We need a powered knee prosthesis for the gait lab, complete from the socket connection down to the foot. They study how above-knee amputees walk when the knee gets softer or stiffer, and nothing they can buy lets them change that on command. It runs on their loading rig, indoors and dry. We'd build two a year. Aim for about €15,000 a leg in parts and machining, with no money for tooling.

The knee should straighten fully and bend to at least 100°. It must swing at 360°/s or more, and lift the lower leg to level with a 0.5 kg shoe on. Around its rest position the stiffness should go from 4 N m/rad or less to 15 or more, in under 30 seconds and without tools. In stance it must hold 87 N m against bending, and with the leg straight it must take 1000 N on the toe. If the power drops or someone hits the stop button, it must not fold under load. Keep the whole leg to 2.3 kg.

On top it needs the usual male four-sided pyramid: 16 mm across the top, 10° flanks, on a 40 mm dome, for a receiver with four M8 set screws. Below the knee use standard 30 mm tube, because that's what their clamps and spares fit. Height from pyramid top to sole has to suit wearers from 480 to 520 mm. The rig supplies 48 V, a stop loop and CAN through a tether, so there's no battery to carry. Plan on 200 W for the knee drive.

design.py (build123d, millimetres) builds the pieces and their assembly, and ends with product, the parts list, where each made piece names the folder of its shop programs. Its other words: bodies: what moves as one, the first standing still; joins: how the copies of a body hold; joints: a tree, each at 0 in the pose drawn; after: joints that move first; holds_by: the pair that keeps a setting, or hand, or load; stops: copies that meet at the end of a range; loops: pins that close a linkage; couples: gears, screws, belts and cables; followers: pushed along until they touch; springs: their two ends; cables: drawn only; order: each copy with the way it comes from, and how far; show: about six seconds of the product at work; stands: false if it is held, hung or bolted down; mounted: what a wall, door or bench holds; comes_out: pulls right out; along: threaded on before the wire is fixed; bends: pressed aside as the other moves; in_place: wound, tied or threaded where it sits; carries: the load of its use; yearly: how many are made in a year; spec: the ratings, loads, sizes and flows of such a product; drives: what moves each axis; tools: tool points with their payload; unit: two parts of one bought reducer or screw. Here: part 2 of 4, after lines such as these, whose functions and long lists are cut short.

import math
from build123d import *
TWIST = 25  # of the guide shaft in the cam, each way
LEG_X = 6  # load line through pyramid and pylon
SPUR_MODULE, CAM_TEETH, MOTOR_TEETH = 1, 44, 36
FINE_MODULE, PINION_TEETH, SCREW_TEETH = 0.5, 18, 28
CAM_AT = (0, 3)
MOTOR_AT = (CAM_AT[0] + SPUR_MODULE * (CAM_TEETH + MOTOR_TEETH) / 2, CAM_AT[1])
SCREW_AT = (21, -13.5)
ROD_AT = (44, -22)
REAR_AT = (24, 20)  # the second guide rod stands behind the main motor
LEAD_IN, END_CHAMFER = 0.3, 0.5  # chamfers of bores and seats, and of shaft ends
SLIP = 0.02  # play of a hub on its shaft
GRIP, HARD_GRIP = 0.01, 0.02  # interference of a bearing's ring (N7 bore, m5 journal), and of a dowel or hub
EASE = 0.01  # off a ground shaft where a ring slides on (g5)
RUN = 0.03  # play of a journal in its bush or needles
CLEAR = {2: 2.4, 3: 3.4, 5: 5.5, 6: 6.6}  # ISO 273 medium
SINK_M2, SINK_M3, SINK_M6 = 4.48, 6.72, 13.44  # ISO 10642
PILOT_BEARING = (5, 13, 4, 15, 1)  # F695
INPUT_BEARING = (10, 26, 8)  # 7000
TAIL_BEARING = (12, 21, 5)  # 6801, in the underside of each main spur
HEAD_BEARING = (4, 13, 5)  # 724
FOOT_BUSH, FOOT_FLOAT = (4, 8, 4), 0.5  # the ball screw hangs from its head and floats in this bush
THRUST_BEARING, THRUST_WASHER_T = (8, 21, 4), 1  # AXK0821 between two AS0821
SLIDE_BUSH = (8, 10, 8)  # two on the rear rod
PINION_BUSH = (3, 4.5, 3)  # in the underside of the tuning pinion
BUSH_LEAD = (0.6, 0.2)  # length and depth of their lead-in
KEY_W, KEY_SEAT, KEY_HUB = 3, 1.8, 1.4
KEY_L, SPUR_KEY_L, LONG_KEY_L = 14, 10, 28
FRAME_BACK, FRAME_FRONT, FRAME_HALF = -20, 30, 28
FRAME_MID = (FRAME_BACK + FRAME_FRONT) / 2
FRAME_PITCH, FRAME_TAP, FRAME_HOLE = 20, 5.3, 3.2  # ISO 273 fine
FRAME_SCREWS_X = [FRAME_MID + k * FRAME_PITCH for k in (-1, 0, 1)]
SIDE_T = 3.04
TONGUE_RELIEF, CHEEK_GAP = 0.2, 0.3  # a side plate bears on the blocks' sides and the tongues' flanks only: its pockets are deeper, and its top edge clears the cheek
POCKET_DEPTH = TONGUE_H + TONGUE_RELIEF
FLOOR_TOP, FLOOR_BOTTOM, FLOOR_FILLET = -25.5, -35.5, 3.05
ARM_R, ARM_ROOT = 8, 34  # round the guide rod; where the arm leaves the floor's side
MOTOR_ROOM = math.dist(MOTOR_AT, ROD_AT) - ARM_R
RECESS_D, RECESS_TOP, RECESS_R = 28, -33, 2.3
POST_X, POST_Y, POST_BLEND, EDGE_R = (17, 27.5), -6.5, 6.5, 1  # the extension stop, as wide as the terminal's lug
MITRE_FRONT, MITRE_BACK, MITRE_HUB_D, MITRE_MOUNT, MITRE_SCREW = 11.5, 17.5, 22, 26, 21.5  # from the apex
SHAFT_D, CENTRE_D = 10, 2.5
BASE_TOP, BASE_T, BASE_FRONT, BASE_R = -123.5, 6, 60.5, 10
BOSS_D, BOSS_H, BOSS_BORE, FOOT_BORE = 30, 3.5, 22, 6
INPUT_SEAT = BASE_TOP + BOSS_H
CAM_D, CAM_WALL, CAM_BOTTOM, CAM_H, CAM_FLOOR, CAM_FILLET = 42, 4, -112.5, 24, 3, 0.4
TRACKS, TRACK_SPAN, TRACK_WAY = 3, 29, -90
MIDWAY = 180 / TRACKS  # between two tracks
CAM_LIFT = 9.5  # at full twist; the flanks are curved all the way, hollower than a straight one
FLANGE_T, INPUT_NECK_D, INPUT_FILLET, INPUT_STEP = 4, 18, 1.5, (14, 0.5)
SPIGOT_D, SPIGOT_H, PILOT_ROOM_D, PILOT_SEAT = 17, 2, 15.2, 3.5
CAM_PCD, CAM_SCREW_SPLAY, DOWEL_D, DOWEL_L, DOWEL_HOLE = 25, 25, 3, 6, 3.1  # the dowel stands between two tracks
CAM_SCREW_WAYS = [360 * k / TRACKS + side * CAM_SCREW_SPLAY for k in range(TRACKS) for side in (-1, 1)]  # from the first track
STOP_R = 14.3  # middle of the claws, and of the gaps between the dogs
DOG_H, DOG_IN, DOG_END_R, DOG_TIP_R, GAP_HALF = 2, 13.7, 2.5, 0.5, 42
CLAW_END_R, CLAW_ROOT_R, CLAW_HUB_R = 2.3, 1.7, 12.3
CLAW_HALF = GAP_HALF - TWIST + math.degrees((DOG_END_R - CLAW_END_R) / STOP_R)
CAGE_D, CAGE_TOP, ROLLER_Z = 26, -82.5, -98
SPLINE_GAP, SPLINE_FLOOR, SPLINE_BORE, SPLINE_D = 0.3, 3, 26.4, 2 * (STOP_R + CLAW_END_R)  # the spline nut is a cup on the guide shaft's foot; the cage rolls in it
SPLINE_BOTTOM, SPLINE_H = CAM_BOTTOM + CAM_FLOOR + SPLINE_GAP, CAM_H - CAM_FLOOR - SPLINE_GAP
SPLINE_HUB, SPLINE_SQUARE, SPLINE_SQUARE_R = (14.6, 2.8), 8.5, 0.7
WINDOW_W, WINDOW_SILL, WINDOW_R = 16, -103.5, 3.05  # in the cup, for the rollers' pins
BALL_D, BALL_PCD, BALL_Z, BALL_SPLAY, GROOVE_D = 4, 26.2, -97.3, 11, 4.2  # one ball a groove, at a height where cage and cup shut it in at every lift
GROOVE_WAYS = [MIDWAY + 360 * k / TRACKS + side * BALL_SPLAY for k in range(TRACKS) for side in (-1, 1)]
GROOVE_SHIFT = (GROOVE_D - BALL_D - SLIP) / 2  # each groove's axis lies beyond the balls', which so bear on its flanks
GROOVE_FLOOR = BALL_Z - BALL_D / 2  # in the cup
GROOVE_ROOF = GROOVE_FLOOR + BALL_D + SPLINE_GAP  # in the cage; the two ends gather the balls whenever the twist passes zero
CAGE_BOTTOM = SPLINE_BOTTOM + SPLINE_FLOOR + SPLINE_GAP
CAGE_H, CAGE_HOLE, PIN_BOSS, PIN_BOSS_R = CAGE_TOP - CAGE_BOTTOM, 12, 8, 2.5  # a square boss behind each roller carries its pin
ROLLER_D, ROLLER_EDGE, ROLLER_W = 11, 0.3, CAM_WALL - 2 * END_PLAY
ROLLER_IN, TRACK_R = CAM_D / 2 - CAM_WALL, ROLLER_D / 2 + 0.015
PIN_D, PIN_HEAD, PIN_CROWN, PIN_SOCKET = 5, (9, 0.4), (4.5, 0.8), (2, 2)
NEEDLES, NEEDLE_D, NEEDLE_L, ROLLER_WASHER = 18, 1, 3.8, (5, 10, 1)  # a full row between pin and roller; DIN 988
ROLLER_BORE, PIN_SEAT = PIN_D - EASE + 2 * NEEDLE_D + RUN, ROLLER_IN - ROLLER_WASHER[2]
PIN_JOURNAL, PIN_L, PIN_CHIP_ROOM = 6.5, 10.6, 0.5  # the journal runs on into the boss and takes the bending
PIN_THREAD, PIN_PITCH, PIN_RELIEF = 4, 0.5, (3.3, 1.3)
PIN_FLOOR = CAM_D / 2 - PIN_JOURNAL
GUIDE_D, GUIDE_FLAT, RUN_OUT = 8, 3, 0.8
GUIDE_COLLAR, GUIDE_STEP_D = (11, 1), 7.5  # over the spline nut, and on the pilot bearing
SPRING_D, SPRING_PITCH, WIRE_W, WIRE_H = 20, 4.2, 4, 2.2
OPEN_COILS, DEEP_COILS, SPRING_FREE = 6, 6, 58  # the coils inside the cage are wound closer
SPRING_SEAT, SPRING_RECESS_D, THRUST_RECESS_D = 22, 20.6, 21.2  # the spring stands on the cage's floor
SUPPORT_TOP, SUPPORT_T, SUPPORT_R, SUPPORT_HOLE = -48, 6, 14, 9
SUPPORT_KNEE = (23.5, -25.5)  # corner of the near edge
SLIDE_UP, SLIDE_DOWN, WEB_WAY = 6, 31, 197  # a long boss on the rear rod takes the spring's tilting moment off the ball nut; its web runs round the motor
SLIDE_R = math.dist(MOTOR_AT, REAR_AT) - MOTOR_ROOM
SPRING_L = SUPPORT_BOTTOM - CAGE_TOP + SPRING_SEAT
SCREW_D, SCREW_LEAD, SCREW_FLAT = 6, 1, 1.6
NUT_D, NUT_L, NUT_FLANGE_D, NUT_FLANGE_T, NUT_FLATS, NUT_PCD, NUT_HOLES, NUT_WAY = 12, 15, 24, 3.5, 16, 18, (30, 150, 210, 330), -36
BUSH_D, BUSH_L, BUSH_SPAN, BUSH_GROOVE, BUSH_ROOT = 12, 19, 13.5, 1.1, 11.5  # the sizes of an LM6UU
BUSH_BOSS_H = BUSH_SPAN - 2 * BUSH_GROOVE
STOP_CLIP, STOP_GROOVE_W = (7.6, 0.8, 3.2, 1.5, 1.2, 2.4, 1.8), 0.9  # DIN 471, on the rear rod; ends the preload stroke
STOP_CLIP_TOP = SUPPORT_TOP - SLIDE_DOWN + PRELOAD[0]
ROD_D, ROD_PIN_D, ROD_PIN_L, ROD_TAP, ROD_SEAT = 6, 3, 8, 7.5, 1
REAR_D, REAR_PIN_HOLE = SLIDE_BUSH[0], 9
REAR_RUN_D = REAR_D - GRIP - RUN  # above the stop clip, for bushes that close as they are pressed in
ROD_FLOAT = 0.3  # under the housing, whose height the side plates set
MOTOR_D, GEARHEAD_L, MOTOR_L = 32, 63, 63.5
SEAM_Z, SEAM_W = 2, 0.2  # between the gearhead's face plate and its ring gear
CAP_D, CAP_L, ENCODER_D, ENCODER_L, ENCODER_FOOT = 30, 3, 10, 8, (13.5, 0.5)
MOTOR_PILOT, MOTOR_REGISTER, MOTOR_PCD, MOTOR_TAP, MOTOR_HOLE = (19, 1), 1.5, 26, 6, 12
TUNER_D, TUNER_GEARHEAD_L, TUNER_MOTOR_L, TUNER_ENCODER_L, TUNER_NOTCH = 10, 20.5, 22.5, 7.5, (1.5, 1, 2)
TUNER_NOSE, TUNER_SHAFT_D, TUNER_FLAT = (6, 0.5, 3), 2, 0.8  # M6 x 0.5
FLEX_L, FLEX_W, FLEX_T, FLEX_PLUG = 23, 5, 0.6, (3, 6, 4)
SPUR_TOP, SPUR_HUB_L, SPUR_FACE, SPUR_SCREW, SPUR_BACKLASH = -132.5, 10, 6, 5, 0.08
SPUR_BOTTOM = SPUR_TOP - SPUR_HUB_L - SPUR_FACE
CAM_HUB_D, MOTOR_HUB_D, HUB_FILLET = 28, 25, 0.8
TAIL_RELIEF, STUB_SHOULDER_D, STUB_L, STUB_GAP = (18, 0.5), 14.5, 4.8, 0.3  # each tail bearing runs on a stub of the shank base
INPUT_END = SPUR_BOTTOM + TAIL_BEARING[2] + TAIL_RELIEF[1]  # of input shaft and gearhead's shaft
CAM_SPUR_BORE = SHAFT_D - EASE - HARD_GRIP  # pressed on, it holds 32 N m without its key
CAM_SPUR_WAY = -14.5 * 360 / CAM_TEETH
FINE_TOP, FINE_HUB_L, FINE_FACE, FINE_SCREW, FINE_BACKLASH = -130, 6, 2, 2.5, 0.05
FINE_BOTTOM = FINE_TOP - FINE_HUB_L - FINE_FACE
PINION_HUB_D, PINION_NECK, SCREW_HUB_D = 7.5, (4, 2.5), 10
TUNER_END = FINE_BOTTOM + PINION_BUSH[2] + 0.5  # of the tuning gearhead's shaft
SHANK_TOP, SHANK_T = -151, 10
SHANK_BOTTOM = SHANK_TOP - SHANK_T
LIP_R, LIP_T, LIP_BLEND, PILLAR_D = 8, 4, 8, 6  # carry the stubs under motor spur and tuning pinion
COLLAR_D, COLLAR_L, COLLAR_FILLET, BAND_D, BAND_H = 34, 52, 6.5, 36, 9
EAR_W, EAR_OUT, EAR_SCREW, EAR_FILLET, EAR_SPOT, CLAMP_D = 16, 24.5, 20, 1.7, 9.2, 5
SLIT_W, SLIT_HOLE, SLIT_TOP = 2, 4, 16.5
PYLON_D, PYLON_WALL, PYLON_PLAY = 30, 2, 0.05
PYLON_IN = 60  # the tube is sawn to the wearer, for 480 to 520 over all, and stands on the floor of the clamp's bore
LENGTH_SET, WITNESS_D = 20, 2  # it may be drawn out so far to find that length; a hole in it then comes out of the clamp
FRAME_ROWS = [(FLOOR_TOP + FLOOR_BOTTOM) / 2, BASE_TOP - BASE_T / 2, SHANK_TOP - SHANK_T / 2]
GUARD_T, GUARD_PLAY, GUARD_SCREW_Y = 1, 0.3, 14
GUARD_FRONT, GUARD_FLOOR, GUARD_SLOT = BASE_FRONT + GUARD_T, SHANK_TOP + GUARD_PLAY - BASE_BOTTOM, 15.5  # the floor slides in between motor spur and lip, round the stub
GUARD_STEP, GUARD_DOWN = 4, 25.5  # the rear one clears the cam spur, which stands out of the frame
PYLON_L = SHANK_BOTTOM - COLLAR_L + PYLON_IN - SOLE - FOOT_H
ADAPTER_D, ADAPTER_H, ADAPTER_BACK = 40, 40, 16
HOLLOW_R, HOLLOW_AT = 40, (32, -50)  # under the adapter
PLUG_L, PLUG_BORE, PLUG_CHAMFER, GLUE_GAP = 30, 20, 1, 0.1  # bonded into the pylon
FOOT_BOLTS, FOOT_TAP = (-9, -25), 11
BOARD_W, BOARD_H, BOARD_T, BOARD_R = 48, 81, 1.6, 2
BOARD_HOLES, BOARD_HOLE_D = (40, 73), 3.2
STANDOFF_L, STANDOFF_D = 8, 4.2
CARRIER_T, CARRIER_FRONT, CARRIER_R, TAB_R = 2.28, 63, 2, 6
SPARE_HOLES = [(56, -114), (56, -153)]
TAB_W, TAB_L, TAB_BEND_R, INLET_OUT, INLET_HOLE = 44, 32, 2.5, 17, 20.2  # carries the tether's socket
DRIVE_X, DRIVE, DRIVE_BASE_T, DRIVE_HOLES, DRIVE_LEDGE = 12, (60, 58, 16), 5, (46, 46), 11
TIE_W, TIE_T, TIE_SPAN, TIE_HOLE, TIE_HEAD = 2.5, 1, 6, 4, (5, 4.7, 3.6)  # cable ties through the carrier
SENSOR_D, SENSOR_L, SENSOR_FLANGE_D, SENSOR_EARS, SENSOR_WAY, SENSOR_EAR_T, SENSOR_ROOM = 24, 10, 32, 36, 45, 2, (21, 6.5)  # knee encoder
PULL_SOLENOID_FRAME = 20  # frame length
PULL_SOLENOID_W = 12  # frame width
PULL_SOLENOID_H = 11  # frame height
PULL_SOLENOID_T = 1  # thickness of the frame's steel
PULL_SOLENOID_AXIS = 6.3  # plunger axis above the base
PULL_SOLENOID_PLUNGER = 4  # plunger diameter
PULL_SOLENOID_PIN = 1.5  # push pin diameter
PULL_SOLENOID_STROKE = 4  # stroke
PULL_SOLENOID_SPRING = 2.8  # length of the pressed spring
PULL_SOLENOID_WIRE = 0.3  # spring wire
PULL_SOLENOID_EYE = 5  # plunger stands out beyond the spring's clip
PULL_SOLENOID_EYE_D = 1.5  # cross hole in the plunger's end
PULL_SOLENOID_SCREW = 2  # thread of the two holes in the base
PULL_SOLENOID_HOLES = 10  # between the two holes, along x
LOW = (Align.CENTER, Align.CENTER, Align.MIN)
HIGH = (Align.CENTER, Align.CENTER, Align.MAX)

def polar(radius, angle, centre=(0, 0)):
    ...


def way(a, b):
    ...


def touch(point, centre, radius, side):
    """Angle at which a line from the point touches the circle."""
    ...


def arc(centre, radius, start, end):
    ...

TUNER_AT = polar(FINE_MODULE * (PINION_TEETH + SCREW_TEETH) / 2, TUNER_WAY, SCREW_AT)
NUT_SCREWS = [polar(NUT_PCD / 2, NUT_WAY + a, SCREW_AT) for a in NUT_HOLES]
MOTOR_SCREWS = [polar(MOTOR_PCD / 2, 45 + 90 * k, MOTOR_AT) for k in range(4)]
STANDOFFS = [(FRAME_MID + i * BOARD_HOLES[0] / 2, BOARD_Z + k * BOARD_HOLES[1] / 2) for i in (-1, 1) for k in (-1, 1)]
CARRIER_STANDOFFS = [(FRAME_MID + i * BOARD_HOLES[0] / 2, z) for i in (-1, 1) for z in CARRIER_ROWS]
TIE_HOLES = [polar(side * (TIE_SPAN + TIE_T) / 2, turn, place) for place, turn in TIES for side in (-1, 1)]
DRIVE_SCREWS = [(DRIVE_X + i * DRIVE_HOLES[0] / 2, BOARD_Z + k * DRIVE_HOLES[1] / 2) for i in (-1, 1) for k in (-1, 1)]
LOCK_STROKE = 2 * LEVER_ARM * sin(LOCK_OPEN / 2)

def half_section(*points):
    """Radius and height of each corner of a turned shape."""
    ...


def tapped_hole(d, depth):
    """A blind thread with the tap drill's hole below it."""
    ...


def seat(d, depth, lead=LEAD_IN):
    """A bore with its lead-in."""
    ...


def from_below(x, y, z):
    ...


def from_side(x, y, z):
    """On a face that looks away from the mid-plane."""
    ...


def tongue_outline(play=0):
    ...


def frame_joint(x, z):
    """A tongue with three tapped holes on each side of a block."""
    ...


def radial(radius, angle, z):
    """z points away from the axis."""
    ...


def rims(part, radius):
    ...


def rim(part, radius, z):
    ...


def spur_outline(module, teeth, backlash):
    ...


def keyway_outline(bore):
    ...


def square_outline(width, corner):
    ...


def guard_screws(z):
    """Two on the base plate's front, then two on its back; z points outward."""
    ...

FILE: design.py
def make_front_guard():
    """A tray with three bends and open corners."""
    bend, back = 2 * GUARD_T, FRAME_FRONT + GUARD_PLAY
    with BuildPart() as guard:
        with BuildSketch(Plane.YZ.offset(back)) as sides:
            with Locations((0, GUARD_FLOOR)):
                Rectangle(2 * FRAME_HALF, -GUARD_FLOOR - GUARD_PLAY, align=(Align.CENTER, Align.MIN))
            fillet(sides.vertices().group_by(Axis.Y)[0], bend)
            with Locations((0, GUARD_FLOOR + GUARD_T)):
                RectangleRounded(2 * (FRAME_HALF - GUARD_T), 2 * FRAME_HALF, GUARD_T, align=(Align.CENTER, Align.MIN), mode=Mode.SUBTRACT)
        extrude(amount=GUARD_FRONT - bend - GUARD_PLAY - back)
        with BuildSketch(Plane.XZ) as front:
            with Locations((GUARD_FRONT, GUARD_FLOOR)):
                Rectangle(2 * bend, BASE_T - GUARD_FLOOR, align=(Align.MAX, Align.MIN))
            fillet(front.vertices().sort_by_distance((GUARD_FRONT, GUARD_FLOOR, 0))[0], bend)
            with Locations((GUARD_FRONT - GUARD_T, GUARD_FLOOR + GUARD_T)):
                RectangleRounded(2 * FRAME_HALF, 2 * FRAME_HALF, GUARD_T, align=(Align.MAX, Align.MIN), mode=Mode.SUBTRACT)
        extrude(amount=FRAME_HALF - bend - GUARD_PLAY, both=True)
        fillet(guard.edges().filter_by(Axis.X).group_by(Axis.Z)[-1], BASE_R / 2)
        with BuildSketch(Plane.XY.offset(GUARD_FLOOR)):
            SlotCenterPoint((FRAME_FRONT, MOTOR_AT[1]), MOTOR_AT, GUARD_SLOT)
        extrude(amount=2 * GUARD_T, both=True, mode=Mode.SUBTRACT)
        with Locations(*guard_screws(BASE_T / 2)[:2]):
            Cylinder(CLEAR[3] / 2, 4 * GUARD_T, mode=Mode.SUBTRACT)
    return guard.part


def make_rear_guard():
    """A sheet with two bends of 45 degrees."""
    shift, step_top = GUARD_T * math.tan(math.radians(22.5)), -2 * GUARD_T
    inner = [(FRAME_BACK, BASE_T), (FRAME_BACK, step_top), (FRAME_BACK - GUARD_STEP, step_top - GUARD_STEP), (FRAME_BACK - GUARD_STEP, -GUARD_DOWN)]
    outer = [(x - GUARD_T, z + rise) for (x, z), rise in zip(inner, (0, shift, shift, 0))]
    with BuildPart() as guard:
        with BuildSketch(Plane.XZ) as side:
            with BuildLine():
                Polyline(*outer, *reversed(inner), close=True)
            make_face()
            for corners, radius in (((outer[1], inner[2]), GUARD_T), ((inner[1], outer[2]), 2 * GUARD_T)):
                fillet([side.vertices().sort_by_distance((*p, 0))[0] for p in corners], radius)
        extrude(amount=FRAME_HALF, both=True)
        with Locations(*guard_screws(BASE_T / 2)[2:]):
            Cylinder(CLEAR[3] / 2, 4 * GUARD_T, mode=Mode.SUBTRACT)
    return guard.part


def make_base_plate():
    with BuildPart() as base:
        with BuildSketch() as plan:
            with Locations((FRAME_BACK, 0)):
                Rectangle(BASE_FRONT - FRAME_BACK, 2 * FRAME_HALF, align=(Align.MIN, Align.CENTER))
            fillet(plan.vertices().group_by(Axis.X)[-1], BASE_R)
        extrude(amount=-BASE_T)
        with Locations((*CAM_AT, BOSS_H)):
            Cylinder(BOSS_D / 2, BOSS_H, align=HIGH)
            seat(INPUT_BEARING[1] - GRIP, INPUT_BEARING[2])
            Hole(BOSS_BORE / 2)
        with Locations(MOTOR_AT):
            seat(MOTOR_PILOT[0] + SLIP, MOTOR_REGISTER)
            Hole(MOTOR_HOLE / 2)
        with Locations(*[from_below(*p, -BASE_T) for p in MOTOR_SCREWS]):
            CounterSinkHole(CLEAR[3] / 2, SINK_M3 / 2, counter_sink_angle=90)
        with Locations(SCREW_AT):
            seat(FOOT_BUSH[1] - GRIP, FOOT_BUSH[2] + FOOT_FLOAT)
            Hole(FOOT_BORE / 2)
        with Locations(TUNER_AT):
            Hole(TUNER_NOSE[0] / 2)
        for place, d in ((ROD_AT, ROD_D), (REAR_AT, REAR_D)):
            with Locations(place):
                Cylinder((d + SLIP) / 2, ROD_SEAT, align=HIGH, mode=Mode.SUBTRACT)
                Hole(CLEAR[3] / 2)
        frame_joint(FRAME_MID, -BASE_T / 2)
        with Locations(*guard_screws(-BASE_T / 2)):
            tapped_hole(3, FRAME_TAP)
    return base.part


def side_plate(standoffs):
    """Flat, with the knee axis at y = 0 and the inner face at z = 0."""
    with BuildPart() as plate:
        with BuildSketch():
            with Locations((0, SHANK_BOTTOM)):
                Rectangle(FRAME_FRONT - FRAME_BACK, FLOOR_TOP - CHEEK_GAP - SHANK_BOTTOM, align=(Align.CENTER, Align.MIN))
        extrude(amount=SIDE_T)
        for z in FRAME_ROWS:  # pockets for the tongues
            extrude(Pos(0, z) * tongue_outline(), amount=POCKET_DEPTH, mode=Mode.SUBTRACT)
        chamfer([edge for wire in plate.faces().sort_by(Axis.Z)[0].inner_wires() for edge in wire.edges()], LEAD_IN)
        with Locations(*[(x - FRAME_MID, z) for x in FRAME_SCREWS_X for z in FRAME_ROWS]):
            Hole(FRAME_HOLE / 2)
        with Locations(*[(x - FRAME_MID, z) for x, z in standoffs]):
            Hole(STANDOFF_D / 2)
    return plate.part


def make_right_side_plate():
    return side_plate(STANDOFFS)


def make_left_side_plate():
    return side_plate(CARRIER_STANDOFFS)


CAM_STUB, MOTOR_STUB, PINION_STUB = [(x - LEG_X, y) for x, y in (CAM_AT, MOTOR_AT, TUNER_AT)]
STUB_SHOULDER, PILLAR_TOP = [z - STUB_GAP - SHANK_BOTTOM for z in (SPUR_BOTTOM, FINE_BOTTOM)]


def shank_outline():
    """The plate with its lip."""
    front = FRAME_FRONT - LEG_X
    with BuildSketch() as plan:
        with Locations((FRAME_MID - LEG_X, 0)):
            Rectangle(FRAME_FRONT - FRAME_BACK, 2 * FRAME_HALF)
        SlotCenterPoint((front, MOTOR_STUB[1]), MOTOR_STUB, 2 * LIP_R)
        fillet([v for v in plan.vertices() if abs(v.X - front) < 1e-4 and abs(v.Y) < FRAME_HALF - 1], LIP_BLEND)
    return plan.sketch


def make_shank_base():
    """The origin lies on the pylon's axis, under the plate."""
    band_z = BAND_H / 2 - COLLAR_L
    with BuildPart() as base:
        with Locations((FRAME_MID - LEG_X, 0)):
            Box(FRAME_FRONT - FRAME_BACK, 2 * FRAME_HALF, SHANK_T, align=LOW)
        Cylinder(COLLAR_D / 2, COLLAR_L, align=HIGH)
        fillet(rim(base, COLLAR_D / 2, 0), COLLAR_FILLET)
        extrude(Pos(0, 0, SHANK_T) * shank_outline(), amount=-LIP_T)
        with BuildSketch(Plane.XY.offset(-COLLAR_L)) as band:
            Circle(BAND_D / 2)
            Rectangle(EAR_OUT, EAR_W, align=(Align.MIN, Align.CENTER))
            fillet([v for v in band.vertices() if 0 < v.X < EAR_OUT - 1 and abs(v.Y) > 1], EAR_FILLET)
            fillet(band.vertices().group_by(Axis.X)[-1], EDGE_R)
        extrude(amount=BAND_H)
        with Locations(from_below(0, 0, -COLLAR_L)):
            seat(PYLON_D + PYLON_PLAY, PYLON_IN)
        with Locations((*CAM_STUB, SHANK_T), (*MOTOR_STUB, SHANK_T)):
            Cylinder(STUB_SHOULDER_D / 2, STUB_SHOULDER - SHANK_T, align=LOW)
            Cylinder((TAIL_BEARING[0] - SLIP) / 2, STUB_SHOULDER + STUB_L - SHANK_T, align=LOW)
        with Locations((*PINION_STUB, SHANK_T)):
            Cylinder(PILLAR_D / 2, PILLAR_TOP - SHANK_T, align=LOW)
            Cylinder((PINION_BUSH[0] - RUN) / 2, PILLAR_TOP + PINION_BUSH[2] - SHANK_T, align=LOW)
        chamfer(rim(base, (TAIL_BEARING[0] - SLIP) / 2, STUB_SHOULDER + STUB_L) + rim(base, (PINION_BUSH[0] - RUN) / 2, PILLAR_TOP + PINION_BUSH[2]), LEAD_IN)
        with Locations((0, 0, -SLIT_TOP)):
            Box(EAR_OUT, SLIT_W, COLLAR_L, align=(Align.MIN, Align.CENTER, Align.MAX), mode=Mode.SUBTRACT)
        with Locations(radial(0, 0, -SLIT_TOP)):
            Cylinder(SLIT_HOLE / 2, EAR_OUT, align=LOW, mode=Mode.SUBTRACT)
        with Locations(from_side(EAR_SCREW, -EAR_W / 2, band_z)):
            Cylinder(EAR_SPOT / 2, BAND_D, align=LOW, mode=Mode.SUBTRACT)
            Cylinder(CLEAR[CLAMP_D] / 2, EAR_W / 2, align=HIGH, mode=Mode.SUBTRACT)
            Cylinder(CLAMP_D / 2, BAND_D, align=HIGH, mode=Mode.SUBTRACT)
        frame_joint(FRAME_MID - LEG_X, SHANK_T / 2)
    return base.part


WITNESS_Z = PYLON_L - PYLON_IN + LENGTH_SET


def make_pylon():
    with BuildPart() as pylon:
        with BuildSketch():
            Circle(PYLON_D / 2)
            Circle(PYLON_D / 2 - PYLON_WALL, mode=Mode.SUBTRACT)
        extrude(amount=PYLON_L)
        with Locations(radial(0, 90, WITNESS_Z)):
            Cylinder(WITNESS_D / 2, PYLON_D, align=LOW, mode=Mode.SUBTRACT)
    return pylon.part


PLUG_D = PYLON_D - 2 * (PYLON_WALL + GLUE_GAP)


def make_foot_adapter():
    with BuildPart() as adapter:
        Cylinder(ADAPTER_D / 2, ADAPTER_H, align=HIGH)
        Cylinder(PLUG_D / 2, PLUG_L, align=LOW)
        chamfer(rim(adapter, PLUG_D / 2, PLUG_L), PLUG_CHAMFER)
        with Locations((0, 0, PLUG_L)):
            Cylinder(PLUG_BORE / 2, PLUG_L, align=HIGH, mode=Mode.SUBTRACT)
        split(bisect_by=Plane.YZ.offset(-ADAPTER_BACK))
        with BuildSketch(Plane.XZ):
            with Locations(HOLLOW_AT):
                Circle(HOLLOW_R)
        extrude(amount=ADAPTER_D, both=True, mode=Mode.SUBTRACT)
        with Locations(*[radial(ADAPTER_BACK, 180, z) for z in FOOT_BOLTS]):
            tapped_hole(6, FOOT_TAP)
    return adapter.part


# Elastic drive


def make_input_shaft():
    """The origin lies on the face that carries the cam."""
    shoulder, end = INPUT_SEAT - CAM_BOTTOM, INPUT_END - CAM_BOTTOM
    journal, eased, step = (SHAFT_D + GRIP) / 2, (SHAFT_D - EASE) / 2, shoulder - INPUT_BEARING[2]
    with BuildPart() as shaft:
        revolve(half_section((0, SPIGOT_H), (SPIGOT_D / 2 - SLIP / 2, SPIGOT_H), (SPIGOT_D / 2 - SLIP / 2, 0), (CAM_D / 2, 0), (CAM_D / 2, -FLANGE_T), (INPUT_NECK_D / 2, -FLANGE_T),
                             (INPUT_NECK_D / 2, shoulder + INPUT_STEP[1]), (INPUT_STEP[0] / 2, shoulder + INPUT_STEP[1]), (INPUT_STEP[0] / 2, shoulder),
                             (journal, shoulder), (journal, step), (eased, step), (eased, end), (0, end)), Axis.Z)
        fillet(rim(shaft, INPUT_NECK_D / 2, -FLANGE_T), INPUT_FILLET)
        chamfer(rim(shaft, eased, end), END_CHAMFER)
        chamfer(rim(shaft, SPIGOT_D / 2 - SLIP / 2, SPIGOT_H), LEAD_IN)
        with Locations((0, 0, -PILOT_BEARING[4])):  # the pilot bearing lies flush with the cam's face
            Cylinder(PILOT_ROOM_D / 2, SPIGOT_H + PILOT_BEARING[4], align=LOW, mode=Mode.SUBTRACT)
            seat(PILOT_BEARING[1] - GRIP, PILOT_SEAT)
        with Locations(*[polar(CAM_PCD / 2, TRACK_WAY + a) for a in CAM_SCREW_WAYS]):
            Hole(1.5, FLANGE_T)
        with Locations(polar(CAM_PCD / 2, TRACK_WAY + MIDWAY)):
            Hole((DOWEL_D - HARD_GRIP) / 2, FLANGE_T)
        with BuildSketch(Plane.YZ.rotated((0, 0, CAM_SPUR_WAY)).offset(SHAFT_D / 2 - KEY_SEAT)):  # open keyway
            with Locations((0, end)):
                SlotCenterToCenter(2 * SPUR_KEY_L, KEY_W, rotation=90)
        extrude(amount=KEY_W, mode=Mode.SUBTRACT)
    return shaft.part


def lift(twist):
    """How far the rollers climb, and the rate per radian: a parabola, on which the preload sets the stiffness at every twist."""
    return CAM_LIFT * (twist / TWIST) ** 2, 2 * CAM_LIFT * twist / TWIST / math.radians(TWIST)


def track_point(twist, station, radius=TRACK_R):
    """Where a roller touches the track that is centred on +x, at a station along its axis."""
    height, rate = lift(twist)
    lean = math.atan2(rate, station)
    x, y = polar(radius * math.sin(lean), twist + 90, polar(station, twist))
    return x, y, ROLLER_Z - CAM_BOTTOM + height - radius * math.cos(lean)


TRACK_STATIONS = (ROLLER_IN - 2, CAM_D / 2 + 0.2)
TRACK_TWISTS = range(-TRACK_SPAN, TRACK_SPAN + 1)


def lobed_outline(hub, end_r, half, blend):
    """A round middle, with a round-ended lobe between each two tracks."""
    with BuildLine() as middle:
        arc((0, 0), STOP_R, -half, half)
    with BuildSketch() as plan:
        Circle(hub)
        with PolarLocations(0, TRACKS, MIDWAY):
            SlotArc(middle.edge(), 2 * end_r)
        fillet([v for v in plan.vertices() if abs(math.hypot(v.X, v.Y) - hub) < 1e-4], blend)
    return plan.sketch


def dog_pocket():
    return lobed_outline(DOG_IN, DOG_END_R, GAP_HALF, DOG_TIP_R)


def claw_outline():
    return lobed_outline(CLAW_HUB_R, CLAW_END_R, CLAW_HALF, CLAW_ROOT_R)


def make_cam_disk():
    with BuildPart() as cam:
        Cylinder(CAM_D / 2, CAM_H, align=LOW)
        with Locations((0, 0, CAM_FLOOR + DOG_H)):
            Cylinder(CAM_D / 2 - CAM_WALL, CAM_H, align=LOW, mode=Mode.SUBTRACT)
        fillet(rim(cam, CAM_D / 2 - CAM_WALL, CAM_FLOOR + DOG_H), CAM_FILLET)
        with BuildPart(mode=Mode.SUBTRACT) as pocket:  # between the dogs
            extrude(Pos(0, 0, CAM_FLOOR) * dog_pocket(), amount=CAM_H)
            fillet(pocket.edges().group_by(Axis.Z)[0], CAM_FILLET)
        with Locations(*[(*polar(CAM_PCD / 2, a), CAM_FLOOR) for a in CAM_SCREW_WAYS]):
            CounterSinkHole(CLEAR[3] / 2, SINK_M3 / 2, CAM_FLOOR, 90)
        with Locations(from_below(0, 0, 0)):
            seat(SPIGOT_D, CAM_FLOOR)
        with Locations(polar(CAM_PCD / 2, MIDWAY)):
            Hole(DOWEL_HOLE / 2, CAM_FLOOR)
        along = [math.dist(track_point(a, ROLLER_IN), track_point(b, ROLLER_IN)) for a, b in zip(TRACK_TWISTS, TRACK_TWISTS[1:])]
        marks = [sum(along[:k]) for k in range(len(TRACK_TWISTS))]
        track = Face.make_surface_from_curves(*[Edge.make_spline([track_point(a, s) for a in TRACK_TWISTS], parameters=marks) for s in TRACK_STATIONS])
        with PolarLocations(0, TRACKS):
            add(Solid.extrude(track, (0, 0, CAM_H)), mode=Mode.SUBTRACT)
    return cam.part


CAGE_GROOVES, NUT_GROOVES = [[polar(BALL_PCD / 2 + side * GROOVE_SHIFT, a) for a in GROOVE_WAYS] for side in (1, -1)]


def boss_outline():
    with BuildSketch() as plan:
        Circle(CAGE_D / 2)
        with PolarLocations(0, TRACKS):
            Rectangle(PIN_SEAT, PIN_BOSS, align=(Align.MIN, Align.CENTER))
        fillet([v for v in plan.vertices() if abs(math.hypot(v.X, v.Y) - CAGE_D / 2) < 1e-4], PIN_BOSS_R)
    return plan.sketch


def make_roller_cage():
    with BuildPart() as cage:
        Cylinder(CAGE_D / 2, CAGE_H, align=LOW)
        extrude(Pos(0, 0, ROLLER_Z - CAGE_BOTTOM) * boss_outline(), amount=PIN_BOSS / 2, both=True)
        Hole(CAGE_HOLE / 2)
        with Locations((0, 0, CAGE_H)):  # seats the spring
            seat(SPRING_RECESS_D, SPRING_SEAT)
        with Locations(*CAGE_GROOVES):
            Cylinder(GROOVE_D / 2, GROOVE_ROOF - CAGE_BOTTOM, align=LOW, mode=Mode.SUBTRACT)
        with Locations(*[radial(PIN_SEAT, 360 * k / TRACKS, ROLLER_Z - CAGE_BOTTOM) for k in range(TRACKS)]):
            seat(PIN_D + EASE, PIN_SEAT - PIN_FLOOR)
            Cylinder(PIN_THREAD / 2, PIN_L, align=HIGH, mode=Mode.SUBTRACT)
    return cage.part

def make_spline_nut():
    """The origin lies under the claws; the first window looks along +x."""
    with BuildPart() as nut:
        with Locations((0, 0, DOG_H)):
            Cylinder(SPLINE_D / 2, SPLINE_H - DOG_H, align=LOW)
        extrude(claw_outline(), amount=DOG_H)
        Cylinder(SPLINE_HUB[0] / 2, SPLINE_HUB[1], align=HIGH)
        with Locations((0, 0, SPLINE_H)):
            Cylinder(SPLINE_BORE / 2, SPLINE_H - SPLINE_FLOOR, align=HIGH, mode=Mode.SUBTRACT)
        with Locations(*[(*p, GROOVE_FLOOR - SPLINE_BOTTOM) for p in NUT_GROOVES]):
            Cylinder(GROOVE_D / 2, SPLINE_H, align=LOW, mode=Mode.SUBTRACT)
        for k in range(TRACKS):  # windows
            with BuildSketch(Plane.YZ.rotated((0, 0, 360 * k / TRACKS))):
                with Locations((0, WINDOW_SILL - SPLINE_BOTTOM)):
                    RectangleRounded(WINDOW_W, SPLINE_H, WINDOW_R, align=(Align.CENTER, Align.MIN))
            extrude(amount=SPLINE_D, mode=Mode.SUBTRACT)
        extrude(square_outline(SPLINE_SQUARE, SPLINE_SQUARE_R), amount=SPLINE_H, both=True, mode=Mode.SUBTRACT)
        chamfer(nut.faces().filter_by(Plane.XY).sort_by_distance((0, 0, SPLINE_FLOOR))[0].inner_wires()[0].edges(), END_CHAMFER)
    return nut.part


GUIDE_L = -MITRE_FRONT - CAM_BOTTOM
GUIDE_SQUARE = (SPLINE_BOTTOM - SPLINE_HUB[1] - CAM_BOTTOM, SPLINE_BOTTOM + SPLINE_FLOOR - CAM_BOTTOM)


def make_guide_shaft():
    """The origin lies on the shoulder at its foot; the flat looks along +x."""
    radius, journal, (low, high), (collar_d, collar_h) = (GUIDE_D - EASE) / 2, (PILOT_BEARING[0] - EASE) / 2, GUIDE_SQUARE, GUIDE_COLLAR
    with BuildPart() as shaft:
        revolve(half_section((0, -PILOT_BEARING[2]), (journal, -PILOT_BEARING[2]), (journal, 0), (GUIDE_STEP_D / 2, 0), (collar_d / 2, low), (collar_d / 2, high + collar_h),
                             (radius, high + collar_h), (radius, GUIDE_L), (0, GUIDE_L)), Axis.Z)
        fillet(rim(shaft, radius, high + collar_h), RUN_OUT)
        chamfer(rim(shaft, radius, GUIDE_L), END_CHAMFER)
        chamfer(rim(shaft, journal, -PILOT_BEARING[2]), LEAD_IN)
        with Locations((0, 0, GUIDE_L)):
            Cone(0, CENTRE_D / 2, CENTRE_D / 2 / math.tan(math.radians(30)), align=HIGH, mode=Mode.SUBTRACT)
        with PolarLocations((SPLINE_SQUARE - RUN) / 2, 4):  # square for the spline nut
            Box(collar_d, collar_d, high, align=(Align.MIN, Align.CENTER, Align.MIN), mode=Mode.SUBTRACT)
        with BuildSketch(Plane.XZ):  # flat for the mitre gear
            with Locations((GUIDE_FLAT, -MITRE_MOUNT - RUN_OUT - CAM_BOTTOM)):
                RectangleRounded(GUIDE_D, MITRE_MOUNT, RUN_OUT, align=(Align.MIN, Align.MIN))
        extrude(amount=GUIDE_D, both=True, mode=Mode.SUBTRACT)
    return shaft.part


def make_roller_pin():
    """A shoulder screw whose journal is the needles' race; the origin lies under its head."""
    (head_d, rim_h), (crown_d, head_h), (key, socket_l), (relief_d, relief_l), journal = PIN_HEAD, PIN_CROWN, PIN_SOCKET, PIN_RELIEF, (PIN_D - EASE) / 2
    with BuildPart() as pin:
        revolve(half_section((0, head_h), (crown_d / 2, head_h), (head_d / 2, rim_h), (head_d / 2, 0), (journal, 0), (journal, -PIN_JOURNAL), (relief_d / 2, -PIN_JOURNAL),
                             (relief_d / 2, -PIN_JOURNAL - relief_l), (PIN_THREAD / 2, -PIN_JOURNAL - relief_l), (PIN_THREAD / 2, -PIN_L), (0, -PIN_L)), Axis.Z)
        chamfer(rim(pin, PIN_THREAD / 2, -PIN_L), LEAD_IN)
        with BuildSketch(Plane.XY.offset(head_h)):
            RegularPolygon(key / 2, 6, major_radius=False)
        extrude(amount=-socket_l, mode=Mode.SUBTRACT)
        with Locations((0, 0, head_h)):  # room for the broach's chips
            Cylinder(key / 2, socket_l + PIN_CHIP_ROOM, align=HIGH, mode=Mode.SUBTRACT)
    return pin.part


def make_roller_outer_ring():
    with BuildPart() as roller:
        Cylinder(ROLLER_D / 2, ROLLER_W, align=LOW)
        chamfer(rims(roller, ROLLER_D / 2), ROLLER_EDGE)
        Hole(ROLLER_BORE / 2)
    return roller.part


def slide_outline():
    """The boss on the rear rod, with its web."""
    start, end = way(MOTOR_AT, REAR_AT), polar(MOTOR_ROOM, WEB_WAY, MOTOR_AT)
    with BuildSketch() as plan:
        with BuildLine():
            arc(MOTOR_AT, MOTOR_ROOM, start, WEB_WAY)
            Polyline(end, (REAR_AT[0] - SLIDE_R, end[1]), polar(SLIDE_R, 180, REAR_AT))
            arc(REAR_AT, SLIDE_R, start - 180, 180)
        make_face()
        fillet(plan.vertices().group_by(Axis.Y)[0], EDGE_R)
    return plan.sketch


def make_support_plate():
    back = touch(SUPPORT_KNEE, CAM_AT, SUPPORT_R, -1)
    far, room_end = touch(REAR_AT, CAM_AT, SUPPORT_R - SLIDE_R, 1), way(MOTOR_AT, REAR_AT)
    arm_start, arm_end = touch(SUPPORT_KNEE, ROD_AT, ARM_R, 1), way(ROD_AT, MOTOR_AT)
    with BuildPart() as plate:
        with BuildSketch():
            with BuildLine():
                Polyline(polar(SUPPORT_R, back, CAM_AT), SUPPORT_KNEE, polar(ARM_R, arm_start, ROD_AT))
                arc(ROD_AT, ARM_R, arm_start, arm_end)
                arc(MOTOR_AT, MOTOR_ROOM, arm_end + 180, room_end)
                arc(REAR_AT, SLIDE_R, room_end - 180, far)
                Line(polar(SLIDE_R, far, REAR_AT), polar(SUPPORT_R, far, CAM_AT))
                arc(CAM_AT, SUPPORT_R, far, back + 360)
            make_face()
        extrude(amount=-SUPPORT_T)
        extrude(slide_outline(), amount=SLIDE_DOWN, dir=(0, 0, -1))
        with Locations(REAR_AT):
            Cylinder(SLIDE_R, SLIDE_UP, align=LOW)
        with Locations((*REAR_AT, SLIDE_UP), from_below(*REAR_AT, -SLIDE_DOWN)):
            seat(SLIDE_BUSH[1] - GRIP, SLIDE_DOWN)
        with Locations(ROD_AT):
            Cylinder(ARM_R, BUSH_BOSS_H, align=HIGH)
            seat(BUSH_D + SLIP, BUSH_BOSS_H)
        with Locations(SCREW_AT):
            seat(NUT_D + SLIP, SUPPORT_T)
        with Locations(*NUT_SCREWS):
            Hole(1.5)
        with Locations(from_below(*CAM_AT, -SUPPORT_T)):
            seat(THRUST_RECESS_D, THRUST_BEARING[2])
            Hole(SUPPORT_HOLE / 2)
    return plate.part


ROD_L = FLOOR_BOTTOM - ROD_FLOAT - BASE_TOP + ROD_SEAT
ROD_GROOVE = STOP_CLIP_TOP - STOP_CLIP[1] - BASE_TOP + ROD_SEAT


def guide_rod(d):
    with BuildPart() as rod:
        Cylinder(d / 2, ROD_L, align=LOW)
        Cylinder(ROD_PIN_D / 2, ROD_L + ROD_PIN_L, align=LOW)
        chamfer(rim(rod, d / 2, 0) + rim(rod, d / 2, ROD_L) + rim(rod, ROD_PIN_D / 2, ROD_L + ROD_PIN_L), LEAD_IN)
        with Locations(from_below(0, 0, 0)):
            tapped_hole(3, ROD_TAP)
    return rod.part


def make_guide_rod():
    return guide_rod(ROD_D)


def make_rear_rod():
    with BuildPart() as rod:
        add(guide_rod(REAR_D))
        with Locations((0, 0, ROD_GROOVE)):
            Cylinder(REAR_D, STOP_GROOVE_W, align=LOW, mode=Mode.SUBTRACT)
            Cylinder(STOP_CLIP[0] / 2, STOP_GROOVE_W, align=LOW)
        with BuildSketch(Plane.XY.offset(ROD_GROOVE)):  # the length that the bushes run on
            Circle(REAR_D)
            Circle(REAR_RUN_D / 2, mode=Mode.SUBTRACT)
        extrude(amount=ROD_L, mode=Mode.SUBTRACT)
    return rod.part


def main_spur(teeth, hub_d, bore):
    with BuildPart() as gear:
        extrude(spur_outline(SPUR_MODULE, teeth, SPUR_BACKLASH), amount=SPUR_FACE)
        Cylinder(hub_d / 2, SPUR_FACE + SPUR_HUB_L, align=LOW)
        chamfer(rim(gear, hub_d / 2, SPUR_FACE + SPUR_HUB_L), LEAD_IN)
        fillet(rim(gear, hub_d / 2, SPUR_FACE), HUB_FILLET)
        with Locations((0, 0, SPUR_FACE + SPUR_HUB_L)):
            seat(bore, SPUR_FACE + SPUR_HUB_L)
        extrude(keyway_outline(SHAFT_D), amount=SPUR_FACE + SPUR_HUB_L, mode=Mode.SUBTRACT)
        with Locations(radial(0, 0, SPUR_FACE + SPUR_HUB_L - SPUR_SCREW)):
            Cylinder(2, hub_d, align=LOW, mode=Mode.SUBTRACT)
        with Locations(from_below(0, 0, 0)):  # the tail bearing lies inside the teeth and takes their force
            seat(TAIL_BEARING[1] - GRIP, TAIL_BEARING[2])
            Cylinder(TAIL_RELIEF[0] / 2, TAIL_BEARING[2] + TAIL_RELIEF[1], align=HIGH, mode=Mode.SUBTRACT)
    return gear.part


def make_cam_spur():
    return main_spur(CAM_TEETH, CAM_HUB_D, CAM_SPUR_BORE)


def make_motor_spur():
    return main_spur(MOTOR_TEETH, MOTOR_HUB_D, SHAFT_D + SLIP)


def fine_spur(teeth, hub_d, bore, neck=None):
    length = FINE_FACE + FINE_HUB_L + (neck[1] if neck else 0)
    with BuildPart() as gear:
        extrude(spur_outline(FINE_MODULE, teeth, FINE_BACKLASH), amount=FINE_FACE)
        Cylinder(hub_d / 2, FINE_FACE + FINE_HUB_L, align=LOW)
        if neck:
            Cylinder(neck[0] / 2, length, align=LOW)
        with Locations((0, 0, length)):
            seat(bore + SLIP, length)
        with Locations(radial(0, 0, FINE_FACE + FINE_HUB_L - FINE_SCREW)):
            Cylinder(1, hub_d, align=LOW, mode=Mode.SUBTRACT)
    return gear.part


def make_tuning_pinion():
    with BuildPart() as gear:
        add(fine_spur(PINION_TEETH, PINION_HUB_D, TUNER_SHAFT_D, PINION_NECK))
        with Locations(from_below(0, 0, 0)):  # the bush lies inside the teeth and takes their force
            seat(PINION_BUSH[1] - GRIP, PINION_BUSH[2])
    return gear.part


def make_screw_gear():
    return fine_spur(SCREW_TEETH, SCREW_HUB_D, FOOT_BUSH[0])


# Electrics


def make_controller_board():
    with BuildPart() as board:
        with BuildSketch():
            RectangleRounded(BOARD_W, BOARD_H, BOARD_R)
        extrude(amount=BOARD_T)
        with GridLocations(*BOARD_HOLES, 2, 2):
            Hole(BOARD_HOLE_D / 2)
    return board.part


INLET_X, TAB_TOP = FRAME_BACK + TAB_W / 2, SHANK_BOTTOM - TAB_BEND_R


def make_drive_carrier():
    """Flat, with x and y as the leg's x and z."""
    with BuildPart() as carrier:
        with BuildSketch():
            with Locations((FRAME_BACK, FLOOR_TOP)):
                RectangleRounded(CARRIER_FRONT - FRAME_BACK, FLOOR_TOP - SHANK_BOTTOM, CARRIER_R, align=(Align.MIN, Align.MAX))
            with Locations((FRAME_BACK, SHANK_BOTTOM)):
                Rectangle(TAB_W, CARRIER_R, align=(Align.MIN, Align.MIN))
        extrude(amount=CARRIER_T)
        with Locations(*CARRIER_STANDOFFS, *DRIVE_SCREWS, *SPARE_HOLES):
            Hole(CLEAR[3] / 2)
        with Locations(*TIE_HOLES):
            Hole(TIE_HOLE / 2)
        with BuildSketch(Plane.YZ.offset(FRAME_BACK)):  # bend
            with Locations((SHANK_BOTTOM, -TAB_BEND_R)):
                Circle(TAB_BEND_R + CARRIER_T)
                Circle(TAB_BEND_R, mode=Mode.SUBTRACT)
                Rectangle(TAB_L, TAB_L, align=(Align.MAX, Align.MIN), mode=Mode.INTERSECT)
        extrude(amount=TAB_W)
        with BuildSketch(Plane.XZ.offset(-TAB_TOP)) as tab:
            with Locations((INLET_X, -TAB_BEND_R)):
                Rectangle(TAB_W, TAB_L - TAB_BEND_R, align=(Align.CENTER, Align.MAX))
            fillet(tab.vertices().group_by(Axis.Y)[0], TAB_R)
            with Locations((INLET_X, -INLET_OUT)):
                Circle(INLET_HOLE / 2, mode=Mode.SUBTRACT)
        extrude(amount=CARRIER_T)
    return carrier.part


# Bought units


def ball_radius(bearing):
    return 0.14 * (bearing[1] - bearing[0])


def make_inner_ring(bearing):
    bore, outside, width = bearing[:3]
    with BuildPart() as ring:
        Cylinder((bore + 0.32 * (outside - bore)) / 2, width, align=LOW)
        Hole(bore / 2)
        chamfer(rims(ring, bore / 2), 0.2)
        with Locations((0, 0, width / 2)):  # raceway
            Torus((bore + outside) / 4, ball_radius(bearing) + 0.04, mode=Mode.SUBTRACT)
    return ring.part


def make_outer_ring(bearing):
    """With its shields, and the flange at the top."""
    bore, outside, width = bearing[:3]
    with BuildPart() as ring:
        Cylinder(outside / 2, width, align=LOW)
        chamfer(rims(ring, outside / 2), 0.2)
        with Locations((0, 0, width)):
            if bearing[3:]:
                Cylinder(bearing[3] / 2, bearing[4], align=HIGH)
        with Locations((0, 0, 0), (0, 0, width)):
            Cylinder((bore + 0.72 * (outside - bore)) / 2, 0.5, mode=Mode.SUBTRACT)
        Hole((bore + 0.32 * (outside - bore)) / 2 + 0.08)
        with Locations((0, 0, width / 2)):  # the row of balls
            Torus((bore + outside) / 4, ball_radius(bearing))
    return ring.part


def make_ring(bore, outside, width):
    with BuildPart() as ring:
        Cylinder(outside / 2, width, align=LOW)
        Hole(bore / 2 + 0.05)
    return ring.part


def make_foot_bush():
    bore, outside, length = FOOT_BUSH
    with BuildPart() as bush:
        Cylinder(outside / 2, length, align=LOW)
        Hole((bore + 2 * SLIP) / 2)
        chamfer(bush.edges().filter_by(GeomType.CIRCLE), 0.2)
    return bush.part


def bush_joint(outside, across, length):
    with Locations((0, -across / 2, 0)):
        Box(0.1 + 0.008 * outside, across, 3 * length, mode=Mode.SUBTRACT)


def make_wrapped_bush(bore, outside, length):
    with BuildPart() as bush:
        Cylinder(outside / 2, length, align=LOW)
        chamfer(rims(bush, outside / 2), *BUSH_LEAD, reference=bush.faces().filter_by(GeomType.CYLINDER)[0])
        Hole(bore / 2)
        chamfer(rims(bush, bore / 2), 0.1 * (outside - bore))
        bush_joint(outside, outside, length)
    return bush.part


def make_flanged_bush(bore, outside, length, flange_d, wall):
    """The origin lies under the flange."""
    with BuildPart() as bush:
        Cylinder(outside / 2, length - wall, align=HIGH)
        chamfer(rim(bush, outside / 2, wall - length), *BUSH_LEAD, reference=bush.faces().filter_by(GeomType.CYLINDER)[0])
        Cylinder(flange_d / 2, wall, align=LOW)
        Hole(bore / 2)
        fillet(rim(bush, bore / 2, wall), 0.9 * wall)  # the bend
        bush_joint(outside, flange_d, length)
    return bush.part


def make_roller_needles():
    with BuildPart() as needles:
        with PolarLocations((ROLLER_BORE - NEEDLE_D) / 2, NEEDLES):
            Cylinder(NEEDLE_D / 2, NEEDLE_L)
    return needles.part


def make_ball(d):
    with BuildPart() as ball:
        Sphere(d / 2)
    return ball.part


def make_key(length, ends=Rectangle):
    with BuildPart() as key:
        with BuildSketch():
            ends(length, KEY_W)
        extrude(amount=KEY_W)
        chamfer(key.edges().group_by(Axis.Z)[0] + key.edges().group_by(Axis.Z)[-1], 0.2)
    return key.part


def make_pin(d, length):
    with BuildPart() as pin:
        Cylinder(d / 2, length, align=LOW)
        chamfer(rims(pin, d / 2), 0.2)
    return pin.part


def make_cable_tie(bundle):
    """Closed round the bundle and the web between two holes; the carrier's face lies at z = 0."""
    with BuildPart() as tie:
        with BuildSketch(Plane.XZ):
            with Locations((0, (bundle - CARRIER_T) / 2)):
                RectangleRounded(TIE_SPAN + 2 * TIE_T, bundle + CARRIER_T + 2 * TIE_T, 2 * TIE_T)
                RectangleRounded(TIE_SPAN, bundle + CARRIER_T, TIE_T, mode=Mode.SUBTRACT)
        extrude(amount=TIE_W / 2, both=True)
        with Locations((0, 0, bundle)):
            Box(*TIE_HEAD, align=LOW)
    return tie.part


def make_spring():
    """Rectangular wire, right hand, ends closed and ground."""
    closed, radius = WIRE_H + 0.1, (SPRING_D - WIRE_W) / 2
    deep = (SPRING_L - 2 * closed - OPEN_COILS * SPRING_PITCH) / DEEP_COILS
    with BuildPart() as spring:
        z = 0
        for rise in (closed, *[deep] * DEEP_COILS, *[SPRING_PITCH] * OPEN_COILS, closed):
            with BuildLine() as turn:
                Helix(rise, rise, radius, center=(0, 0, z))
            with BuildSketch(Plane.XZ):
                with Locations((radius, z)):
                    Rectangle(WIRE_W, WIRE_H)
            sweep(path=turn.line, is_frenet=True, clean=False)
            z += rise
        Box(2 * SPRING_D, 2 * SPRING_D, SPRING_L, align=LOW, mode=Mode.INTERSECT)
    return spring.part


def make_ball_screw():
    """The origin lies on the shoulder at its foot; the flat looks along +x."""
    length, end = RECESS_TOP - BASE_TOP, FINE_BOTTOM - BASE_TOP
    with BuildPart() as screw:
        revolve(half_section((0, length + HEAD_BEARING[2]), (HEAD_BEARING[0] / 2, length + HEAD_BEARING[2]), (HEAD_BEARING[0] / 2, length), (SCREW_D / 2, length),
                             (SCREW_D / 2, 0), (FOOT_BUSH[0] / 2, 0), (FOOT_BUSH[0] / 2, end), (0, end)), Axis.Z)
        chamfer(rims(screw, SCREW_D / 2) + rim(screw, FOOT_BUSH[0] / 2, end) + rim(screw, HEAD_BEARING[0] / 2, length + HEAD_BEARING[2]), LEAD_IN)
        with Locations((SCREW_FLAT, 0, FINE_TOP - BASE_TOP)):
            Box(SCREW_D, SCREW_D, -end, align=(Align.MIN, Align.CENTER, Align.MAX), mode=Mode.SUBTRACT)
    return screw.part


def make_ball_nut():
    with BuildPart() as nut:
        with BuildSketch():
            Circle(NUT_FLANGE_D / 2)
            Rectangle(NUT_FLANGE_D + 1, NUT_FLATS, mode=Mode.INTERSECT)
        extrude(amount=NUT_FLANGE_T)
        Cylinder(NUT_D / 2, NUT_L - NUT_FLANGE_T, align=HIGH)
        chamfer(rim(nut, NUT_D / 2, NUT_FLANGE_T - NUT_L), LEAD_IN)
        with Locations(*[polar(NUT_PCD / 2, a) for a in NUT_HOLES]):
            Hole(CLEAR[3] / 2)
        Hole(SCREW_D / 2 + 0.05)
    return nut.part


def make_linear_bush():
    with BuildPart() as bush:
        Cylinder(BUSH_D / 2, BUSH_L)
        chamfer(rims(bush, BUSH_D / 2), 0.25)
        with Locations(*[(0, 0, side * (BUSH_SPAN - BUSH_GROOVE) / 2) for side in (-1, 1)]):
            Cylinder(BUSH_D, BUSH_GROOVE, mode=Mode.SUBTRACT)
            Cylinder(BUSH_ROOT / 2, BUSH_GROOVE)
        Hole(ROD_D / 2 + 0.02)
    return bush.part


def make_circlip(groove, thickness, lug, back, hole, wide, gap):
    inner, across = groove / 2, (gap + wide) / 2
    down = math.sqrt((inner + lug - hole) ** 2 - across**2)
    with BuildPart() as clip:
        with BuildSketch() as flat:
            with Locations((0, 0.2 * back)):
                Circle(inner + 0.8 * back)
            with Locations((-across, -0.6 * inner), (across, -0.6 * inner)):
                Rectangle(wide, inner + lug, align=(Align.CENTER, Align.MAX))
            Circle(inner + lug, mode=Mode.INTERSECT)
            Circle(inner, mode=Mode.SUBTRACT)
            Rectangle(gap, inner + 2 * lug, align=(Align.CENTER, Align.MAX), mode=Mode.SUBTRACT)
            fillet(flat.vertices(), 0.15 * back)
            with Locations((-across, -down), (across, -down)):
                Circle(hole / 2, mode=Mode.SUBTRACT)
        extrude(amount=thickness)
    return clip.part


GEARHEAD_HOLES = [polar(MOTOR_PCD / 2, 45 + 90 * k) for k in range(4)]
OUTPUT_IN = 12  # length of an output shaft inside its gearhead


def make_gearhead():
    with BuildPart() as gearhead:
        Cylinder(MOTOR_D / 2, GEARHEAD_L, align=LOW)
        chamfer(rims(gearhead, MOTOR_D / 2), LEAD_IN)
        with Locations((0, 0, SEAM_Z)):
            Cylinder(MOTOR_D, SEAM_W, mode=Mode.SUBTRACT)
            Cylinder(MOTOR_D / 2 - SEAM_W, SEAM_W)
        Cylinder(MOTOR_PILOT[0] / 2, MOTOR_PILOT[1], align=HIGH)
        chamfer(rim(gearhead, MOTOR_PILOT[0] / 2, -MOTOR_PILOT[1]), LEAD_IN)
        Hole(SHAFT_D / 2 + 0.03, OUTPUT_IN + 0.05)
        with Locations(*GEARHEAD_HOLES):
            Hole(1.5, MOTOR_TAP)
    return gearhead.part


def make_can(d, length):
    with BuildPart() as can:
        Cylinder(d / 2, length, align=LOW)
        chamfer(rims(can, d / 2), d / 100)
    return can.part


def make_motor_encoder():
    with BuildPart() as encoder:
        Cylinder(ENCODER_FOOT[0] / 2, ENCODER_FOOT[1], align=LOW)
        Cylinder(ENCODER_D / 2, ENCODER_L, align=LOW)
    return encoder.part


def make_motor_output():
    with BuildPart() as shaft:
        with Locations((0, 0, OUTPUT_IN)):
            Cylinder(SHAFT_D / 2, OUTPUT_IN + BASE_TOP - INPUT_END, align=HIGH)
        chamfer(rim(shaft, SHAFT_D / 2, INPUT_END - BASE_TOP), LEAD_IN)
        with BuildSketch(Plane.YZ.offset(SHAFT_D / 2 - KEY_SEAT)):
            with Locations((0, INPUT_END - BASE_TOP)):
                SlotCenterToCenter(2 * SPUR_KEY_L, KEY_W, rotation=90)
        extrude(amount=KEY_W, mode=Mode.SUBTRACT)
    return shaft.part


def make_tuner_gearhead():
    with BuildPart() as gearhead:
        Cylinder(TUNER_D / 2, TUNER_GEARHEAD_L, align=LOW)
        Cylinder(TUNER_NOSE[0] / 2, TUNER_NOSE[2], align=HIGH)
        Hole(TUNER_SHAFT_D / 2 + 0.02, OUTPUT_IN / 2 + 0.05)
    return gearhead.part


def make_tuner_encoder():
    with BuildPart() as encoder:
        add(make_can(TUNER_D, TUNER_ENCODER_L))
        with Locations((0, -TUNER_D / 2, TUNER_ENCODER_L)):  # notch for the cap's catch
            Box(*TUNER_NOTCH, align=HIGH, mode=Mode.SUBTRACT)
    return encoder.part


def make_tuner_output():
    with BuildPart() as shaft:
        with Locations((0, 0, OUTPUT_IN / 2)):
            Cylinder(TUNER_SHAFT_D / 2, OUTPUT_IN / 2 + BASE_TOP - TUNER_END, align=HIGH)
        with Locations((TUNER_FLAT, 0, FINE_TOP - BASE_TOP)):
            Box(TUNER_D, TUNER_D, TUNER_D, align=(Align.MIN, Align.CENTER, Align.MAX), mode=Mode.SUBTRACT)
    return shaft.part


def make_tuner_lead(plug):
    """A flat lead from the encoder's side; the upper one ends in a plug."""
    with BuildPart() as lead:
        Box(FLEX_L, FLEX_W, FLEX_T, align=(Align.MIN, Align.CENTER, Align.CENTER))
        Cylinder(TUNER_D / 2, TUNER_D, mode=Mode.SUBTRACT)
        if plug:
            with Locations((FLEX_L, 0, FLEX_T)):
                Box(*FLEX_PLUG, align=(Align.MAX, Align.CENTER, Align.MAX))
    return lead.part


def make_knee_encoder():
    with BuildPart() as encoder:
        with BuildSketch():
            Circle(SENSOR_FLANGE_D / 2)
            SlotCenterToCenter(SENSOR_EARS, 7)
        extrude(amount=SENSOR_EAR_T)
        Cylinder(SENSOR_D / 2, SENSOR_L, align=LOW)
        chamfer(rim(encoder, SENSOR_D / 2, SENSOR_L), 1)
        Hole(SENSOR_ROOM[0] / 2, SENSOR_ROOM[1])
        with GridLocations(SENSOR_EARS, 0, 2, 1):
            Hole(CLEAR[3] / 2)
    return encoder.part


def make_pull_solenoid_frame():
    with BuildPart() as frame:
        Box(PULL_SOLENOID_FRAME, PULL_SOLENOID_W, PULL_SOLENOID_T, align=(Align.CENTER, Align.CENTER, Align.MIN))
        for x, side in ((-PULL_SOLENOID_FRAME / 2, Align.MIN), (PULL_SOLENOID_FRAME / 2, Align.MAX)):
            with Locations((x, 0, 0)):
                Box(PULL_SOLENOID_T, PULL_SOLENOID_W, PULL_SOLENOID_H, align=(side, Align.CENTER, Align.MIN))
        with Locations((-PULL_SOLENOID_HOLES / 2, 0, 0), (PULL_SOLENOID_HOLES / 2, 0, 0)):
            Cylinder(PULL_SOLENOID_SCREW / 2, 3 * PULL_SOLENOID_T, mode=Mode.SUBTRACT)
        with Locations(Location((-PULL_SOLENOID_FRAME / 2, 0, PULL_SOLENOID_AXIS), (0, 90, 0))):
            Cylinder(PULL_SOLENOID_PLUNGER / 2, 0.3 * PULL_SOLENOID_FRAME, align=(Align.CENTER, Align.CENTER, Align.MIN))  # fixed core, which the plunger meets
            Cylinder(PULL_SOLENOID_PIN / 2 + 0.1, PULL_SOLENOID_FRAME, mode=Mode.SUBTRACT)
        with Locations(Location((PULL_SOLENOID_FRAME / 2, 0, PULL_SOLENOID_AXIS), (0, 90, 0))):
            Cylinder(PULL_SOLENOID_PLUNGER / 2 + 0.1, 4 * PULL_SOLENOID_T, mode=Mode.SUBTRACT)
    return frame.part


def make_pull_solenoid_coil():
    inside, across = PULL_SOLENOID_FRAME - 2 * PULL_SOLENOID_T, 2 * (PULL_SOLENOID_H - PULL_SOLENOID_AXIS)
    with BuildPart() as coil:
        with Locations(Location((0, 0, PULL_SOLENOID_AXIS), (0, 90, 0))):
            Cylinder(across / 2 - 0.4, inside)
            with Locations((0, 0, 0.5 - inside / 2), (0, 0, inside / 2 - 0.5)):
                Box(across, PULL_SOLENOID_W - 0.5, 1)  # the bobbin's ends
            Cylinder(PULL_SOLENOID_PLUNGER / 2 + 0.1, inside, mode=Mode.SUBTRACT)
        with Locations(*[Location((x, 0.3 * PULL_SOLENOID_W, PULL_SOLENOID_H - 2), (-90, 0, 0)) for x in (inside / 2 - 1.5, inside / 2 - 3.5)]):
            Cylinder(0.6, 0.2 * PULL_SOLENOID_W, align=(Align.CENTER, Align.CENTER, Align.MIN))  # stubs of the leads
    return coil.part


def make_pull_solenoid_plunger():
    clip = PULL_SOLENOID_FRAME / 2 + PULL_SOLENOID_SPRING
    with BuildPart() as plunger:
        with Locations(Location((-0.2 * PULL_SOLENOID_FRAME, 0, PULL_SOLENOID_AXIS), (0, 90, 0))):
            Cylinder(PULL_SOLENOID_PLUNGER / 2, 0.2 * PULL_SOLENOID_FRAME + clip + PULL_SOLENOID_EYE, align=(Align.CENTER, Align.CENTER, Align.MIN))
            Cylinder(PULL_SOLENOID_PIN / 2, 0.3 * PULL_SOLENOID_FRAME + PULL_SOLENOID_STROKE + 1, align=(Align.CENTER, Align.CENTER, Align.MAX))  # push pin
        with Locations(Location((clip, 0, PULL_SOLENOID_AXIS), (0, 90, 0))):
            Cylinder(PULL_SOLENOID_PLUNGER / 2 + 1.6, 0.6, align=(Align.CENTER, Align.CENTER, Align.MIN))  # clip that holds the spring
        with Locations((clip + PULL_SOLENOID_EYE, 0, PULL_SOLENOID_AXIS)):
            Box(PULL_SOLENOID_EYE - 1, 0.3 * PULL_SOLENOID_PLUNGER, PULL_SOLENOID_PLUNGER, align=(Align.MAX, Align.CENTER, Align.CENTER), mode=Mode.SUBTRACT)  # slot for the link
        with Locations(Location((clip + PULL_SOLENOID_EYE / 2 + 0.3, 0, PULL_SOLENOID_AXIS), (90, 0, 0))):
            Cylinder(PULL_SOLENOID_EYE_D / 2, PULL_SOLENOID_PLUNGER, mode=Mode.SUBTRACT)
    return plunger.part


def make_pull_solenoid_spring():
    rise = PULL_SOLENOID_SPRING + LOCK_STROKE - PULL_SOLENOID_WIRE
    with BuildPart() as spring:
        with BuildLine():
            coil = Helix(rise / 5, rise, PULL_SOLENOID_PLUNGER / 2 + PULL_SOLENOID_WIRE / 2 + 0.3, center=(PULL_SOLENOID_FRAME / 2 + PULL_SOLENOID_WIRE / 2, 0, PULL_SOLENOID_AXIS), direction=(1, 0, 0))
        with BuildSketch(Plane(origin=coil @ 0, z_dir=coil % 0)):
            Circle(PULL_SOLENOID_WIRE / 2)
        sweep(is_frenet=True)
    return spring.part


LEDGE_Y, LEDGE_Z = (DRIVE[1] - DRIVE_LEDGE) / 2, DRIVE_BASE_T + 1
